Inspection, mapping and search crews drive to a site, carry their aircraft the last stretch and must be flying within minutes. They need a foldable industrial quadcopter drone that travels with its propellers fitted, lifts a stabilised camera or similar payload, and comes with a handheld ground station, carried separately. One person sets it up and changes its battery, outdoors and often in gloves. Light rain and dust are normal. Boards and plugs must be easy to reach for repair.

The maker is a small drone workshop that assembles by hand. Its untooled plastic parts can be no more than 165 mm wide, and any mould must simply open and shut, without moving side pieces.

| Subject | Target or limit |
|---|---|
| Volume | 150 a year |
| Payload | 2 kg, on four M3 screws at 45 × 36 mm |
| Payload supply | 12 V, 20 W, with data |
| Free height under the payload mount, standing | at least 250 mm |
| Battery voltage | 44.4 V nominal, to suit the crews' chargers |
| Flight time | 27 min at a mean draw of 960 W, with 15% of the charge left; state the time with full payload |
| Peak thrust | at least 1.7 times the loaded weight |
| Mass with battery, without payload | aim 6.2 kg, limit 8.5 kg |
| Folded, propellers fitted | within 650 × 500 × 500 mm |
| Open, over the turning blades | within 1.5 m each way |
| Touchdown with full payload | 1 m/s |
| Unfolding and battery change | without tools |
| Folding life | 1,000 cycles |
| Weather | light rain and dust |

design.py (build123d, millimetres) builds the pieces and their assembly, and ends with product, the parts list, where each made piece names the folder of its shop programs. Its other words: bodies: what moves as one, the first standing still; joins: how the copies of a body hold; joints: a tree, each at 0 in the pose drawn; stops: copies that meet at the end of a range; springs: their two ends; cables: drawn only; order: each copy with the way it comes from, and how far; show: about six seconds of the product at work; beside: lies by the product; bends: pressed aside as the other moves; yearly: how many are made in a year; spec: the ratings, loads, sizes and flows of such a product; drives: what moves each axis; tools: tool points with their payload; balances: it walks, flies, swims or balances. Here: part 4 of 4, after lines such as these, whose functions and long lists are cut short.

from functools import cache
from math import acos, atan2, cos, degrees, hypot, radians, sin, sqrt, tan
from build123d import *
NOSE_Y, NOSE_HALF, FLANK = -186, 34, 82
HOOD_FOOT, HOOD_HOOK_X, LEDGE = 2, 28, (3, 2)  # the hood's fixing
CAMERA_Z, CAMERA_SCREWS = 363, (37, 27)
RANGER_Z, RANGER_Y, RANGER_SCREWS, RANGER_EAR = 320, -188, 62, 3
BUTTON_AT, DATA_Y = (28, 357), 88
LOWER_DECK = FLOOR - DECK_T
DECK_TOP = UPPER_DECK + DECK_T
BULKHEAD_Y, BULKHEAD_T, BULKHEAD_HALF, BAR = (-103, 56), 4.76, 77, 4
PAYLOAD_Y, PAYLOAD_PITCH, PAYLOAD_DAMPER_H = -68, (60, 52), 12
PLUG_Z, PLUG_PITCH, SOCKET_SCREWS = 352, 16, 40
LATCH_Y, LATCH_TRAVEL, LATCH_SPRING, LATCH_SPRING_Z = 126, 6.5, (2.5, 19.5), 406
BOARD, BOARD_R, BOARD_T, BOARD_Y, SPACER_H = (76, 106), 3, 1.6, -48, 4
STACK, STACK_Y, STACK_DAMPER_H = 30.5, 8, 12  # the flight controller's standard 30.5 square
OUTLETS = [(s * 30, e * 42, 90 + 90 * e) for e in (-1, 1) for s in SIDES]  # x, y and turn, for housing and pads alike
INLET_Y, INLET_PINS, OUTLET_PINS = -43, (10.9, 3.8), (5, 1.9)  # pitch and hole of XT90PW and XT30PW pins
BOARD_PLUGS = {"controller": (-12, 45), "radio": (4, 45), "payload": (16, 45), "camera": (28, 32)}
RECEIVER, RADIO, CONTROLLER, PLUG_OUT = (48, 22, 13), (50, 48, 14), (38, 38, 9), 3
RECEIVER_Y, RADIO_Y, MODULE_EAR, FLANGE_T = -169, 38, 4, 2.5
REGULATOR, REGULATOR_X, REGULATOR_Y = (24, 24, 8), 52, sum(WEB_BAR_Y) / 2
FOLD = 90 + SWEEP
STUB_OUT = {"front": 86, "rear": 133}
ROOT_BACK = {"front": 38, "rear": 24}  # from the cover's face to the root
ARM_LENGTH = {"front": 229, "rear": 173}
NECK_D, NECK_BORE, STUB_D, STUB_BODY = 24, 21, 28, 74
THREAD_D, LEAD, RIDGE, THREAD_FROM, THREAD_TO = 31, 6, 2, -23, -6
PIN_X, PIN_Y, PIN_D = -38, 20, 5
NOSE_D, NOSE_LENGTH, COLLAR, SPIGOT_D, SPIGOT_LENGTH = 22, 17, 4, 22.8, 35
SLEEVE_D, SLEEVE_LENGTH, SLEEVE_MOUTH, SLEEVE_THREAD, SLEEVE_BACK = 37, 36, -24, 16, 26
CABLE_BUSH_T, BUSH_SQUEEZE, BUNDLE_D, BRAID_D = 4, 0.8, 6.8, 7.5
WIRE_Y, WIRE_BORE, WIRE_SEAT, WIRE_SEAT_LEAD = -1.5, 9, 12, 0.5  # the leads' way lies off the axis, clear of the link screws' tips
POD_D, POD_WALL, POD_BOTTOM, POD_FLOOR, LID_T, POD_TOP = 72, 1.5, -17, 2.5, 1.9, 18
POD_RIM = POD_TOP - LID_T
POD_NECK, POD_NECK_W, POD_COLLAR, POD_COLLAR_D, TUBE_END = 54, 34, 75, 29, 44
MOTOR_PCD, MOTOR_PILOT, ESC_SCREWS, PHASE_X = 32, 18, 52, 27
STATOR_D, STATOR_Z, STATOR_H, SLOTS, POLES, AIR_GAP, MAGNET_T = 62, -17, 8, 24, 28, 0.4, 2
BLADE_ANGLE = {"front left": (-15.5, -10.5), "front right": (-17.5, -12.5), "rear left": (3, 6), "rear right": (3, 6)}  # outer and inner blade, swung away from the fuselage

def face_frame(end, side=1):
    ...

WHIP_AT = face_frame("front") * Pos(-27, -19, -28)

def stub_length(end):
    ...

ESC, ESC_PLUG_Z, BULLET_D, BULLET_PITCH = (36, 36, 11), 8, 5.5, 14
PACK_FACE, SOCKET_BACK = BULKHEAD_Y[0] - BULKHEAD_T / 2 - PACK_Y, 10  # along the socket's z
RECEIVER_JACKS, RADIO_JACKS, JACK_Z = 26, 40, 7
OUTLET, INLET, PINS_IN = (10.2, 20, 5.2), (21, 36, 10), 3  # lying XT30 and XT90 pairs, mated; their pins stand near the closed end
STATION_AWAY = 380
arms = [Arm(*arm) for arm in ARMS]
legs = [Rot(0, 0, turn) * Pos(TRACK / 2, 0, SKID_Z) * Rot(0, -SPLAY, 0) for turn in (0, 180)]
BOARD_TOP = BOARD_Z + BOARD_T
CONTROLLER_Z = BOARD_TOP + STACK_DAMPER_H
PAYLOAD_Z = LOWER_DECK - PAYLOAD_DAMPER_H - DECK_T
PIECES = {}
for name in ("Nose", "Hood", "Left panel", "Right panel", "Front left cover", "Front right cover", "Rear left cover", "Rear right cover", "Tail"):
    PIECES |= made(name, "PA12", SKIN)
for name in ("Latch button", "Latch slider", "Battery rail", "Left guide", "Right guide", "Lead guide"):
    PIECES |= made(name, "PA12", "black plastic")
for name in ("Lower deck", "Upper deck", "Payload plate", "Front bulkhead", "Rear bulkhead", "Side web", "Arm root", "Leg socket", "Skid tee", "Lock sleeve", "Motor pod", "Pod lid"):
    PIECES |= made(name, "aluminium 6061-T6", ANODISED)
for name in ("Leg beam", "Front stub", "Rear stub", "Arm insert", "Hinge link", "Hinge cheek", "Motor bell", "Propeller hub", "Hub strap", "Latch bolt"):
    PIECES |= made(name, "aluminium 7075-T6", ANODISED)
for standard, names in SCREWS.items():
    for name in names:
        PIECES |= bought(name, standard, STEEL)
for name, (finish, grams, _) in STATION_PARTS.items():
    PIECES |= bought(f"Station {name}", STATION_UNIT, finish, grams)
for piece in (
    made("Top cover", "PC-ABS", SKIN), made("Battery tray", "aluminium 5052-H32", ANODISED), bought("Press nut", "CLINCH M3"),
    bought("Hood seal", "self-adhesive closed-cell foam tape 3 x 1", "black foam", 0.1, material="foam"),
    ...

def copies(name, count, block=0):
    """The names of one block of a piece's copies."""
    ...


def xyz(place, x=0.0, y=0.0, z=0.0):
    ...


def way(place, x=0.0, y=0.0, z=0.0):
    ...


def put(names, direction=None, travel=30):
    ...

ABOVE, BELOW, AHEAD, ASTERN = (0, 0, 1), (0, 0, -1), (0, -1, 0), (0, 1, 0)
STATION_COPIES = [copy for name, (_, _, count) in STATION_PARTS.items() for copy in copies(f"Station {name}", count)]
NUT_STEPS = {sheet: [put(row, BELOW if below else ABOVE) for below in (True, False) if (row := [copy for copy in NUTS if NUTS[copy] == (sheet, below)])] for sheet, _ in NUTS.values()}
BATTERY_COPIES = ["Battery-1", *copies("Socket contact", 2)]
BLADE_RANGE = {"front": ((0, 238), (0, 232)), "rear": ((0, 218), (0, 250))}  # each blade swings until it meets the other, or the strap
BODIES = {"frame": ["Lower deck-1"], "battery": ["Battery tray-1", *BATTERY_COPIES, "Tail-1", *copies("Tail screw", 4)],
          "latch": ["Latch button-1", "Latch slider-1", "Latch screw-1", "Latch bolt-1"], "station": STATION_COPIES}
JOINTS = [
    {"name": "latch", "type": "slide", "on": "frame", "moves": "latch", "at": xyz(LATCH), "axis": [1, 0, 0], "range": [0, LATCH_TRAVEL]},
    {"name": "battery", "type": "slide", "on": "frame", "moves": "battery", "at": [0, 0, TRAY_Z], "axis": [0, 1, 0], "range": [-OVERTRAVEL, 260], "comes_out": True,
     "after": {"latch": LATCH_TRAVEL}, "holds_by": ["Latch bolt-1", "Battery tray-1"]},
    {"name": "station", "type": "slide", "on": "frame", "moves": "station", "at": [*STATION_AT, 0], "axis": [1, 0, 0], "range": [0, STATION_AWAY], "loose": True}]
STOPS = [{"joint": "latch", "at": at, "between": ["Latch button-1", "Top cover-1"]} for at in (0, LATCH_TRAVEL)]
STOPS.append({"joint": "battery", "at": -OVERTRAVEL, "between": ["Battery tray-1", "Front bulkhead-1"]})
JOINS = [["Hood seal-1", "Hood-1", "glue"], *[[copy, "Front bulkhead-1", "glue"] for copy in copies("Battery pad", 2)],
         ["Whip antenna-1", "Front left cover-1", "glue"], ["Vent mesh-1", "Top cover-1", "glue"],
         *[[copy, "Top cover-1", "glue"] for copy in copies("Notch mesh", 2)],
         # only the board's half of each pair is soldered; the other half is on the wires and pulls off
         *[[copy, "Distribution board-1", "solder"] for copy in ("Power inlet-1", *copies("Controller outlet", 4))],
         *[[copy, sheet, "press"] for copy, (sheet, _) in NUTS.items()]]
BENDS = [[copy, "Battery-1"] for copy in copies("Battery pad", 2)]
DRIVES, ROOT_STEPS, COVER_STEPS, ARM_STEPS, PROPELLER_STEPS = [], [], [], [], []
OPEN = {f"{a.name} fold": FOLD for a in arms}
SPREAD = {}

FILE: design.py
for k, a in enumerate(arms):
    one = lambda name: f"{name}-{k + 1}"
    several = lambda name, count: copies(name, count, k)
    end, pair = a.end.capitalize(), k % 2 + 1
    stub_copy, tube_copy = f"{end} stub-{pair}", f"{end} tube-{pair}"
    antenna = f"{'Satellite' if a.end == 'front' else 'Radio'} antenna-{pair}"
    blades = copies("Anticlockwise blade" if a.spin > 0 else "Clockwise blade", 2, k // 2)
    outers, inners = ([one(f"{level} bearing {race} ring") for level in ("Upper", "Lower")] for race in ("outer", "inner"))
    bushes, washers = several("Hinge bush", 2), several("Blade washer", 4)
    discs, waves, cheeks = several("Disc spring", 2), several("Wave washer", 2), several("Hinge cheek", 2)
    shims, pivots = several("Hinge shim", 2), several("Blade sleeve", 2)
    out, stub_out = way(a.arm, 1), way(a.stub, 1)
    BODIES[f"{a.name} arm"] = [
        tube_copy, antenna, *bushes, *discs, *outers, *several("Link screw", 2), *several("Pod clamp screw", 2), *several("Lid screw", 3), *several("Controller screw", 2), *several("Motor screw", 4),
        *map(one, ("Hinge link", "Arm insert", "Lead guide", "Tube key", "Pod set screw", "Cable bush", "Motor pod", "Pod lid", "Lid mesh", "Antenna jack", "Jack nut", "Speed controller", "Motor base", "Stator", "Winding"))]
    BODIES[f"{a.name} sleeve"] = [one("Lock sleeve"), one("Sleeve ring")]
    BODIES[f"{a.name} rotor"] = [
        *inners, *washers, *waves, *pivots, *several("Hub screw", 4), *several("Blade screw", 2), *several("Blade nut", 2),
        *map(one, ("Motor shaft", "Bearing spring", "Shaft washer", "Shaft screw", "Motor bell", "Bell washer", "Bell screw", "Flux ring", "Magnet set", "Propeller hub", "Hub strap"))]
    first = {f"{a.name} sleeve.slide": SLEEVE_BACK, **({} if a.end == "rear" else {f"{arms[k + 2].name} fold": FOLD})}
    travel = ARM_LENGTH[a.end] - POD_COLLAR - SLEEVE_MOUTH - SLEEVE_LENGTH
    # each blade's swing from where it lies to straight out
    straight = {f"{a.name} blade {i + 1}": e * 90 - angle for i, (e, angle) in enumerate(zip((1, -1), BLADE_ANGLE[a.name]))}
    SPREAD |= straight
    JOINTS += [
        {"name": f"{a.name} fold", "type": "hinge", "on": "frame", "moves": f"{a.name} arm", "at": xyz(a.pin), "axis": [0, 0, -a.hand], "range": [0, FOLD], "after": first,
         "holds_by": [discs[0], shims[0]]},
        # on the open arm the sleeve is a screw of 6 mm lead for its first three turns, and slides only beyond them; there the catch locks its ratchet
        {"name": f"{a.name} sleeve", "type": "turn-slide", "on": f"{a.name} arm", "moves": f"{a.name} sleeve", "at": xyz(a.arm), "axis": out,
         "range": {"slide": [0, travel]}, "holds_by": [one("Sleeve ring"), tube_copy]},
        {"name": f"{a.name} rotor", "type": "hinge", "on": f"{a.name} arm", "moves": f"{a.name} rotor", "at": xyz(a.motor), "axis": [0, 0, a.spin], "after": OPEN | straight}]
    for i, blade in enumerate(blades):
        BODIES[f"{a.name} blade {i + 1}"] = [blade]
        low, high = BLADE_RANGE[a.end][i]
        # in flight the blades are held out by their own spin; they also swing on the folded aircraft, until they meet it
        JOINTS.append({"name": f"{a.name} blade {i + 1}", "type": "hinge", "on": f"{a.name} rotor", "moves": f"{a.name} blade {i + 1}", "at": xyz(a.blades[i]), "axis": [0, 0, a.hand],
                       "range": [low, high] if i == 0 else [-high, -low], "after": OPEN, "holds_by": [washers[2 * i], blade]})
    STOPS += [{"joint": f"{a.name} fold", "at": 0, "between": [one("Hinge link"), stub_copy]}, {"joint": f"{a.name} fold", "at": FOLD, "between": [one("Arm insert"), stub_copy]},
              {"joint": f"{a.name} sleeve.slide", "at": 0, "between": [one("Lock sleeve"), one("Arm insert")]},
              {"joint": f"{a.name} sleeve.slide", "at": travel, "between": [one("Lock sleeve"), one("Motor pod")]}]
    DRIVES.append({"joint": f"{a.name} rotor", "by": [one("Stator"), one("Magnet set")], "rated": 0.8, "peak": 1.3, "speed": 30000, "brake": False})
    BENDS.append([one("Sleeve catch"), one("Lock sleeve")])
    JOINS += [[stub_copy, one("Arm root"), "glue"], [one("Arm insert"), tube_copy, "glue"], [one("Motor pod"), tube_copy, "clamp"], [one("Stator"), one("Motor base"), "glue"],
              [one("Flux ring"), one("Motor bell"), "glue"], [one("Magnet set"), one("Flux ring"), "glue"], [one("Motor shaft"), one("Motor bell"), "press"],
              *[[copy, one("Hinge link"), "press"] for copy in bushes], [outers[0], one("Motor base"), "press"], [outers[1], one("Motor base"), "glue"], [inners[1], one("Motor shaft"), "press"],
              [one("Cable bush"), tube_copy, "press"], [one("Root dowel"), one("Arm root"), "press"], [one("Tube key"), one("Arm insert"), "glue"],
              [one("Lead guide"), one("Arm insert"), "glue"], [one("Lid mesh"), one("Pod lid"), "glue"], [one("Stub bush"), stub_copy, "press"]]
    ROOT_STEPS += [{"group": f"{a.name} root", "steps": [put(one("Arm root")), put(stub_copy, stub_out), put(one("Root dowel"), ABOVE)]}, put(f"@{a.name} root", ABOVE, 80)]
    COVER_STEPS += [put(f"{a.name.capitalize()} cover-1", stub_out, 190), put(several("Root cover screw", 2), ABOVE, 12)]
    ARM_STEPS += [
        {"group": f"{a.name} bell", "steps": [
            put(one("Motor bell")), put(one("Motor shaft"), ABOVE), put([outers[1], inners[1]], ABOVE),
            put(one("Bell washer"), BELOW), put(one("Bell screw"), BELOW), put(one("Flux ring"), ABOVE), put(one("Magnet set"), ABOVE)]},
        {"group": f"{a.name} motor", "steps": [
            put(one("Motor base")), put([outers[0], inners[0]], ABOVE), put([one("Stator"), one("Winding")], BELOW),
            put(f"@{a.name} bell", BELOW), put(one("Bearing spring"), ABOVE), put(one("Shaft washer"), ABOVE), put(one("Shaft screw"), ABOVE)]},
        {"group": f"{a.name} lid", "steps": [put(one("Pod lid")), put(one("Lid mesh"), BELOW), put(one("Antenna jack"), BELOW), put(one("Jack nut"), ABOVE), put(antenna, ABOVE)]},
        {"group": f"{a.name} lock", "steps": [put(one("Lock sleeve")), put(one("Sleeve ring"), out, 10)]},
        {"group": f"{a.name} pin", "steps": [put(one("Hinge pin")), put(cheeks[0], BELOW, 40), put(shims[0], BELOW, 40), put(discs[0], BELOW, 40)]},
        {"group": f"{a.name} whole arm", "steps": [
            put(one("Arm insert")), put(one("Hinge link"), way(a.arm, 0, a.hand)), put(several("Link screw", 2), way(a.arm, 0, a.hand), 12), put(one("Lead guide"), way(a.arm, -1), 50),
            put(bushes[0], ABOVE), put(bushes[1], BELOW), put(one("Tube key"), way(a.arm, 0, a.hand), 12), put(tube_copy, out, 50), put(f"@{a.name} lock", out, 230), put(one("Cable bush"), out, 12),
            put(one("Motor pod"), out, 45), put(one("Pod set screw"), ABOVE, 12), put(several("Pod clamp screw", 2), way(a.arm, 0, 1), 20), put(f"@{a.name} motor", BELOW), put(several("Motor screw", 4), ABOVE, 45),
            put(one("Speed controller"), ABOVE, 45), put(several("Controller screw", 2), ABOVE, 45), put(f"@{a.name} lid", ABOVE), put(several("Lid screw", 3), ABOVE, 12),
            # the hinge is threaded on its pin at the bench; the nut is tightened only once the cheeks are on the stub
            put(f"@{a.name} pin", ABOVE, 40), put(discs[1], BELOW), put(shims[1], BELOW), put(cheeks[1], BELOW), put(one("Pin washer"), BELOW, 12), put(one("Pin nut"), BELOW, 12)]},
        {"put": [f"@{a.name} whole arm"], "path": [way(a.stub, 0, a.hand * 22), [0, 0, 150]]},
        put(one("Sleeve catch"), ABOVE, 10), put(several("Upper cheek screw", 2), ABOVE, 12), put(several("Lower cheek screw", 2), BELOW, 12), put(one("Stub bush"), stub_out, 55)]
    PROPELLER_STEPS[:0] = [
        {"group": f"{a.name} propeller", "steps": [
            put(one("Propeller hub")), put(several("Blade screw", 2), ABOVE), put(pivots, BELOW), put(washers[0::2], BELOW), *[put(blade, BELOW) for blade in blades],
            put(washers[1::2], BELOW), put(waves, BELOW), put(one("Hub strap"), BELOW), put(several("Blade nut", 2), BELOW)]},
        put(f"@{a.name} propeller", BELOW), put(several("Hub screw", 4), BELOW)]

LEG_STEPS = []
for k, leg in enumerate(legs):
    tube_copy, tee_copy, skid_copy, caps, screws = f"Leg tube-{k + 1}", f"Skid tee-{k + 1}", f"Skid tube-{k + 1}", copies("Skid cap", 2, k), copies("Leg clamp screw", 3, k)
    JOINS += [[f"Leg socket-{k + 1}", tube_copy, "clamp"], [tee_copy, tube_copy, "clamp"], [tee_copy, skid_copy, "glue"], *[[copy, skid_copy, "press"] for copy in caps]]
    LEG_STEPS += [
        {"group": f"leg {k + 1}", "steps": [put(tee_copy), put(skid_copy, ASTERN, 220), put(caps[0], way(leg, 0, -1)), put(caps[1], way(leg, 0, 1)),
                                            put(tube_copy, way(leg, 0, 0, 1)), put(screws[1:], way(leg, 0, -1), 20)]},
        put(f"@leg {k + 1}", way(leg, 0, 0, -1), 50), put(screws[0], way(leg, 0, -1), 20)]

ORDER = [
    put("Lower deck-1"), *NUT_STEPS["Lower deck-1"], put([*copies("Battery rail", 2), "Left guide-1", "Right guide-1"], ABOVE), put(copies("Rail screw", 8), ABOVE),
    {"group": "gimbal plate", "steps": [put("Payload plate-1"), *NUT_STEPS["Payload plate-1"]]},
    put(copies("Payload damper", 4), BELOW), put(copies("Payload screw", 4), ABOVE), put(copies("Safety washer", 2), BELOW), put("@gimbal plate", BELOW), put(copies("Payload screw", 4, 1), BELOW),
    put(copies("Safety screw", 2), BELOW), put(copies("Safety nut", 2), ABOVE), put("Payload socket-1", BELOW), put("Payload socket nut-1", ABOVE),
    {"group": "socket wall", "steps": [put("Front bulkhead-1"), put(["Battery socket-1", *copies("Battery pin", 2)], AHEAD, 40), put(copies("Battery socket screw", 2), AHEAD),
                                       put(copies("Battery pad", 2), ASTERN)]},
    put("@socket wall", ABOVE), put("Rear bulkhead-1", ABOVE), put(copies("Side web", 2), ABOVE, 80), put(copies("Lower deck screw", 8), BELOW),
    *ROOT_STEPS, put(copies("Lower root screw", 8), BELOW), put(copies("Deck post", 4), ABOVE),
    {"group": "leg mount", "steps": [put("Leg beam-1"), put(copies("Leg socket", 2), BELOW), put(copies("Leg socket screw", 8), ABOVE)]},
    put("@leg mount", BELOW), put(copies("Beam screw", 4), BELOW),
    {"group": "stack", "steps": [put("Distribution board-1"), put(["Power inlet-1", *copies("Controller outlet", 4)], ABOVE), put(copies("Stack damper", 4), ABOVE),
                                 put(copies("Stack screw", 4), BELOW), put("Flight controller-1", ABOVE), put(copies("Stack screw", 4, 1), ABOVE)]},
    {"group": "upper deck", "steps": [put("Upper deck-1"), *NUT_STEPS["Upper deck-1"], put(copies("Battery rail", 2, 1), BELOW), put(copies("Rail screw", 4, 2), BELOW),
                                      put("Latch bolt-1", BELOW), put(copies("Guide screw", 2), BELOW), put(copies("Guide nut", 2), ABOVE)]},
    put("@upper deck", ABOVE), put(copies("Upper deck screw", 16), ABOVE), put(copies("Upper root screw", 8), ABOVE),
    {"group": "nose", "steps": [put("Nose-1"), put(["Camera-1", "Camera lens-1"], AHEAD), put(copies("Camera screw", 4), AHEAD), put("Range finder-1", AHEAD), put(copies("Range finder screw", 2), AHEAD)]},
    put("@nose", AHEAD, 150),
    {"group": "button panel", "steps": [put("Left panel-1"), put("Arming button-1", (1, 0, 0)), put("Button nut-1", (-1, 0, 0))]},
    put("@button panel", way(arms[2].stub, 1), 190), put("Right panel-1", way(arms[3].stub, 1), 190), put([*copies("Shell screw", 8), *copies("Panel end screw", 2)], BELOW),
    *COVER_STEPS, put("Whip antenna-1", BELOW), *LEG_STEPS, *ARM_STEPS,
    put(copies("Board spacer", 4), ABOVE), put("@stack", ABOVE), put(copies("Board screw", 4), ABOVE), put(["Satellite receiver-1", "Radio-1"], ABOVE), put(copies("Module screw", 4), ABOVE),
    put("Payload regulator-1", ABOVE), put(copies("Regulator screw", 2), ABOVE),
    {"put": ["Hood-1"], "path": [[0, LEDGE[0] + 1, 0], [0, 0, 60]]}, put("Hood seal-1", ABOVE),
    {"group": "slider", "steps": [put("Latch slider-1"), put("Latch spring-1", (1, 0, 0))]},
    {"group": "top", "steps": [put("Top cover-1"), put(["Vent mesh-1", *copies("Notch mesh", 2)], BELOW), put("Data socket-1", ABOVE), put("Data socket nut-1", BELOW),
                               put("Latch button-1", ABOVE), put("@slider", BELOW), put("Latch screw-1", BELOW)]},
    put("@top", ABOVE, 60), put([*copies("Rim screw", 4), *copies("Spine screw", 2)], ABOVE), *PROPELLER_STEPS,
    {"group": "battery", "steps": [put("Battery tray-1"), put(BATTERY_COPIES, ABOVE, 80), put("Tail-1", ASTERN), put(copies("Tail screw", 4), ASTERN, 70)]},
    {**put("@battery", ASTERN, 270), "aside": {copy: [LATCH_TRAVEL, 0, 0] for copy in BODIES["latch"]}},
    put(STATION_COPIES, ABOVE, 30)]


def route(body, corners, radius):
    """Points and directions of a lead that runs straight from corner to corner and rounds each."""
    corners = [Vector(c) for c in corners]
    ways = [(b - a).normalized() for a, b in zip(corners, corners[1:])]
    spots = [(corners[0], ways[0])]
    for corner, before, after in zip(corners[1:], ways, ways[1:]):
        lead = radius * tan(radians(before.get_angle(after)) / 2)
        spots += [(corner - before * lead, before), (corner + after * lead, after)]
    spots.append((corners[-1], ways[-1]))
    spots = [s for s, t in zip(spots, [*spots[1:], None]) if t is None or (t[0] - s[0]).length > 1.5]
    return [[body, [round(v, 2) for v in p], [round(v, 4) for v in d]] for p, d in spots]


def lead(d, colour, corners, body="frame", bend=3.5):
    return {"d": d, "finish": f"{colour} rubber", "through": route(body, corners, bend * d)}


SLACK_TURNS, SLACK_R, CROSSING = {"front": 3, "rear": 2}, 2.5, 1
POWER_D, THIN_D = 3.4, 2
POWER_AT, THIN_AT = (BUNDLE_D - POWER_D) / 2, (BUNDLE_D - THIN_D) / 2  # off the bundle's middle


def round_the_pin(a, y=0.0, up=0.0):
    """From the back of the stub's body to the far end of the lead guide. Between them the lead arcs round the hinge pin, clear of the link; on the open arm it lies straight"""
    y += a.hand * WIRE_Y
    return [*route("frame", [xyz(a.stub, x, y, up) for x in (-STUB_BODY, PIN_X - CROSSING / 2)], 0),
            *route(f"{a.name} arm", [xyz(a.arm, x, y, up) for x in (PIN_X + CROSSING / 2, COLLAR)], 0)]


def slack(a, y, up):
    """The service loop: in the tube the four leads are laid loosely round each other, and swell to a cage as the opening arm takes the arc back"""
    turns = SLACK_TURNS[a.end]
    length, count = ARM_LENGTH[a.end] - TUBE_END - CABLE_BUSH_T - COLLAR, 8 * turns

    def at(t):
        swell = 1 + SLACK_R * sin(radians(180 * t)) ** 2 / hypot(y, up)
        middle = a.arm * Pos(COLLAR + length * t, a.hand * WIRE_Y * (1 - t), 0)
        return (middle * Rot(360 * turns * sin(radians(90 * t)) ** 2, 0, 0) * Pos(0, swell * y, swell * up)).position
    return [[f"{a.name} arm", [round(v, 2) for v in at(k / count)], [round(v, 4) for v in (at(k / count + 0.001) - at(k / count - 0.001)).normalized()]] for k in range(1, count + 1)]


def arm_lead(a, d, colour, start, across, up, drop, finish):
    """From the upper deck down into the stub, round the fold, and along the tube into the pod."""
    y = a.hand * across
    corner = xyz(a.stub, -stub_length(a.end) - drop, y, up)
    inside = route("frame", [*start, (*corner[:2], start[-1][2]), corner, xyz(a.stub, -STUB_OUT[a.end] - ROOT_BACK[a.end], y, up)], 3.5 * d)
    bush = xyz(a.pod, -TUBE_END - CABLE_BUSH_T, y, up)
    _, *outside = route(f"{a.name} arm", [bush, xyz(a.pod, 4 - TUBE_END, y, up), *[xyz(a.pod, x, a.hand * v, z) for x, v, z in finish]], 3.5 * d)
    return {"d": d, "finish": f"{colour} rubber", "through": [*inside, *round_the_pin(a, y, up), *slack(a, y, up), *outside]}


def braid(a):
    """A springy sleeve of polyurethane-coated braid, stiffer than the four leads, which it pushes back into the tube.
    It is bonded to them in the stub's bush; its other end, tied to the signal lead alone, slides through the lead guide"""
    return {"d": BRAID_D, "finish": "black fabric", "through": round_the_pin(a)}


# Supply rails
#   44.4 V, 25 A in hover with the full payload, 80 A peak, which the flight controller caps at 75 A: battery with its 90 A fuse, anti-spark plug, two 8 AWG leads, inlet and shunt of the distribution board.
#   44.4 V, 20 A peak each: four outlets, two 14 AWG wires through each arm to its 50 A speed controller, three phase leads to the winding.
#   5 V A and 5 V B, 2 A each, with the voltage and current signals: board to flight controller, which feeds satellite receiver, range finder and data socket.
#   12 V, 2 A: board to radio and camera only, 0.7 A.
#   Payload 12 V, 2 A: from 44.4 V through a 1 A fuse on the board to a regulator of its own, and on to the payload socket.
# Signals: a twisted pair from the flight controller to each speed controller (sensorless: no encoder, no brake); a coax to each antenna; video from camera to radio;
#   from the payload socket, Ethernet to the radio and a serial line with trigger to the flight controller; the pack's enable and data to the flight controller.
# An arm's leads are threaded outward by their pod ends, whose bullets and signal and coax plugs pass the lead guide and both bushes one at a time,
#   before the bushes are pushed home; their board ends go in through the stub.
# Stop: the arming button, or the station's stop command by radio, cuts all four motor outputs; pulling the battery isolates the aircraft.
OUTLET_Z, CONTROLLER_MID, CONTROLLER_Y, MODULE_Z = BOARD_TOP + OUTLET[2] / 2, CONTROLLER_Z + 4.5, BOARD_Y + STACK_Y, DECK_TOP + JACK_Z
CONTROLLER_FRONT, CONTROLLER_REAR = CONTROLLER_Y - CONTROLLER[1] / 2, CONTROLLER_Y + CONTROLLER[1] / 2
RECEIVER_REAR, RADIO_FRONT, RADIO_REAR, ESC_FACE = RECEIVER_Y + RECEIVER[1] / 2, RADIO_Y - RADIO[1] / 2, RADIO_Y + RADIO[1] / 2, -ESC[0] / 2
ESC_PLUG = POD_BOTTOM + POD_FLOOR + ESC_PLUG_Z
CABLES = []
for a, (x, y, turn) in zip(arms, OUTLETS):
    s, front, plus = a.side, a.end == "front", OUTLET_PINS[0] / 2 * cos(radians(turn))
    mouth = BOARD_Y + y + (-1 if front else 1) * (OUTLET[1] - PINS_IN)
    for colour, e in (("red", 1), ("black", -1)):
        start = [(x + e * plus, mouth, OUTLET_Z)] + ([] if front else [(x + e * plus, 20, OUTLET_Z), (s * 50 + 0.8 * e * plus, 52, OUTLET_Z)])
        CABLES.append(arm_lead(a, POWER_D, colour, start, a.hand * e * POWER_AT, 0, 12.5, [(ESC_FACE - PLUG_OUT, a.hand * e * BULLET_PITCH / 2, ESC_PLUG)]))
    signal = [(s * 6, CONTROLLER_FRONT, CONTROLLER_MID), (s * 6, -80, CONTROLLER_MID)] if front else [(s * 8, CONTROLLER_REAR, CONTROLLER_MID), (s * 8, -10, CONTROLLER_MID), (s * 30, 10, 401), (s * 47, 50, 401)]
    CABLES.append(arm_lead(a, THIN_D, "white", signal, 0, -THIN_AT, 15.2, [(ESC_FACE - PLUG_OUT, 0, ESC_PLUG + 1)]))
    jack = s * (RECEIVER_JACKS if front else RADIO_JACKS) / 2
    coax = [(jack, RECEIVER_REAR, MODULE_Z), (jack, -150, MODULE_Z)] if front else [(jack, RADIO_REAR, MODULE_Z), (jack, 72, MODULE_Z), (s * 34, 80, 400)]
    CABLES.append(arm_lead(a, THIN_D, "brown", coax, 0, THIN_AT, 8.5, [(-20, 0, POD_RIM - 5), (-10, 0, POD_RIM - 5)]))
    CABLES.append(braid(a))
    CABLES += [lead(2, "black", [xyz(a.pod, x, v, z) for x, z in ((ESC_FACE, -9), (-PHASE_X, -9), (-PHASE_X, POD_BOTTOM + STATOR_Z + STATOR_H + 2))], f"{a.name} arm") for v in (-2.2, 0, 2.2)]
plug = {name: (x, BOARD_Y + y) for name, (x, y) in BOARD_PLUGS.items()}
INLET_Z, INLET_FACE, SOCKET_FACE_Y = BOARD_TOP + INLET[2] / 2, BOARD_Y + INLET_Y + PINS_IN - INLET[1], BULKHEAD_Y[0] - BULKHEAD_T / 2 - SOCKET_BACK
SOCKET_TOP, REGULATOR_Z = LOWER_DECK + 10, DECK_TOP + REGULATOR[2] / 2 + 1

CABLES += [
    *[lead(6.3, colour, [(x, SOCKET_FACE_Y, PLUG_Z), (x, -143.5, PLUG_Z), (x - e, -143.5, INLET_Z), (x - e, INLET_FACE, INLET_Z)], bend=3.05)
      for colour, e in (("red", 1), ("black", -1)) for x in [e * PLUG_PITCH / 2]],
    lead(2, "white", [(0, SOCKET_FACE_Y, PLUG_Z), (0, -133, PLUG_Z), (0, -133, CONTROLLER_MID - 2), (0, CONTROLLER_FRONT, CONTROLLER_MID - 2)]),
    lead(3, "black", [(*plug["controller"], BOARD_TOP), (*plug["controller"], CONTROLLER_MID), (-4, CONTROLLER_REAR, CONTROLLER_MID)]),
    lead(2.5, "red", [(*plug["radio"], BOARD_TOP), (*plug["radio"], 403), (plug["radio"][0], RADIO_FRONT, 399)]),
    lead(2.5, "red", [(*plug["payload"], BOARD_TOP), (*plug["payload"], 404), (33, -14, 404), (45, -32, REGULATOR_Z), (45, REGULATOR_Y + REGULATOR[1] / 2, REGULATOR_Z)]),
    lead(2, "red", [(REGULATOR_X + REGULATOR[0] / 2, -62, REGULATOR_Z), (71.5, -62, REGULATOR_Z), (71.5, -62, 360), (68, -65, 335), (68, -65, SOCKET_TOP)]),
    lead(2.5, "blue", [(65, -68, SOCKET_TOP), (65, -68, 335), (70, -81, 370), (70, -81, 396.5), (44, -81, 397), (30, -66, 405), (26, -30, 409), (24, -8, 409), (14, 6, 397), (14, RADIO_FRONT, 397)]),
    lead(2, "white", [(65, -64, SOCKET_TOP), (65, -64, 335), (69, -86, 370), (69, -86, 396), (44, -86, 397), (30, -84, 405), (8, -80, CONTROLLER_MID), (8, CONTROLLER_FRONT, CONTROLLER_MID)]),
    lead(2, "red", [(*plug["camera"], BOARD_TOP), (*plug["camera"], 407), (24, -85, 410), (2, -147, 414), (2, -147, CAMERA_Z), (2, NOSE_Y + 16, CAMERA_Z)]),
    lead(2, "white", [(2, CONTROLLER_REAR, CONTROLLER_MID), (2, -10, CONTROLLER_MID), (10, 6, 398), (10, RADIO_FRONT, 398)]),
    lead(2, "white", [(4, RECEIVER_REAR, MODULE_Z + 3), (4, -150, MODULE_Z + 3), (2, -135, CONTROLLER_MID), (2, CONTROLLER_FRONT, CONTROLLER_MID)]),
    lead(2.5, "black", [(-1, NOSE_Y + 16, CAMERA_Z), (-1, -147, CAMERA_Z), (-1, -147, 415.5), (0, -8, 415.5), (-6, 5, 396), (-6, RADIO_FRONT, 396)]),
    lead(2, "white", [(-13, RANGER_Y + 8, RANGER_Z), (-13, -145, RANGER_Z), (-13, -145, CONTROLLER_MID + 2), (-2, -80, CONTROLLER_MID), (-2, CONTROLLER_FRONT, CONTROLLER_MID)]),
    lead(2, "white", [(FLANK - 15, BUTTON_AT[0] - 5, BUTTON_AT[1]), (68, 8, BUTTON_AT[1]), (68, 8, 392), (50, 8, 392), (36, 6, 402), (24, 5, 402), (5, -10, CONTROLLER_MID + 2), (5, CONTROLLER_REAR, CONTROLLER_MID + 2)]),
    lead(2, "white", [(0, DATA_Y - 6, 403), (0, 66, 404.5), (-16, 10, 406), (-2, -12, CONTROLLER_MID + 2), (-2, CONTROLLER_REAR, CONTROLLER_MID + 2)]),
    lead(1.2, "brown", [xyz(WHIP_AT, 0, 0, 6), xyz(WHIP_AT, 0, 0, 12.5), *[xyz(face_frame("front"), x, -9, -15.5) for x in (-31, -72)], xyz(face_frame("front"), -72, -9, 44), (22, -80, 406), (22, 0, 406), (18, RADIO_FRONT, 398)]),
]

product = {
    "name": "Folding industrial quadcopter with ground station",
    "yearly": 150,
    "pieces": PIECES,
    "bodies": BODIES,
    "joins": JOINS,
    "joints": JOINTS,
    "stops": STOPS,
    "bends": BENDS,
    "springs": [{"copy": "Latch spring-1", "from": ["latch", [LATCH_SPRING[0], LATCH_Y, LATCH_SPRING_Z]], "to": ["frame", [LATCH_SPRING[1], LATCH_Y, LATCH_SPRING_Z]]}],
    "drives": DRIVES,
    "tools": [{"on": "Payload plate-1", "at": [0, PAYLOAD_Y, PAYLOAD_Z], "payload_kg": 2}],
    "balances": True,
    "beside": STATION_COPIES,
    "cables": CABLES,
    "order": ORDER,
    "show": [
        {"move": {"station": STATION_AWAY}, "seconds": 0.5},
        {"move": {f"{a.name} sleeve.slide": SLEEVE_BACK for a in arms} | {f"{a.name} sleeve.turn": 360 * SLEEVE_BACK / LEAD for a in arms}, "seconds": 0.5},
        {"move": {f"{a.name} fold": FOLD for a in arms[2:]}, "seconds": 1},
        {"move": {f"{a.name} fold": FOLD for a in arms[:2]}, "seconds": 1},
        {"move": {f"{a.name} sleeve.{part}": 0 for a in arms for part in ("slide", "turn")}, "seconds": 0.7},
        {"move": SPREAD, "seconds": 0.8},
        {"move": {f"{a.name} rotor": 1440 for a in arms}, "seconds": 2, "steady": True}],
    "spec": {"grams": 6200, "volts": 44.4, "watts": 960, "run_hours": 0.45},
}
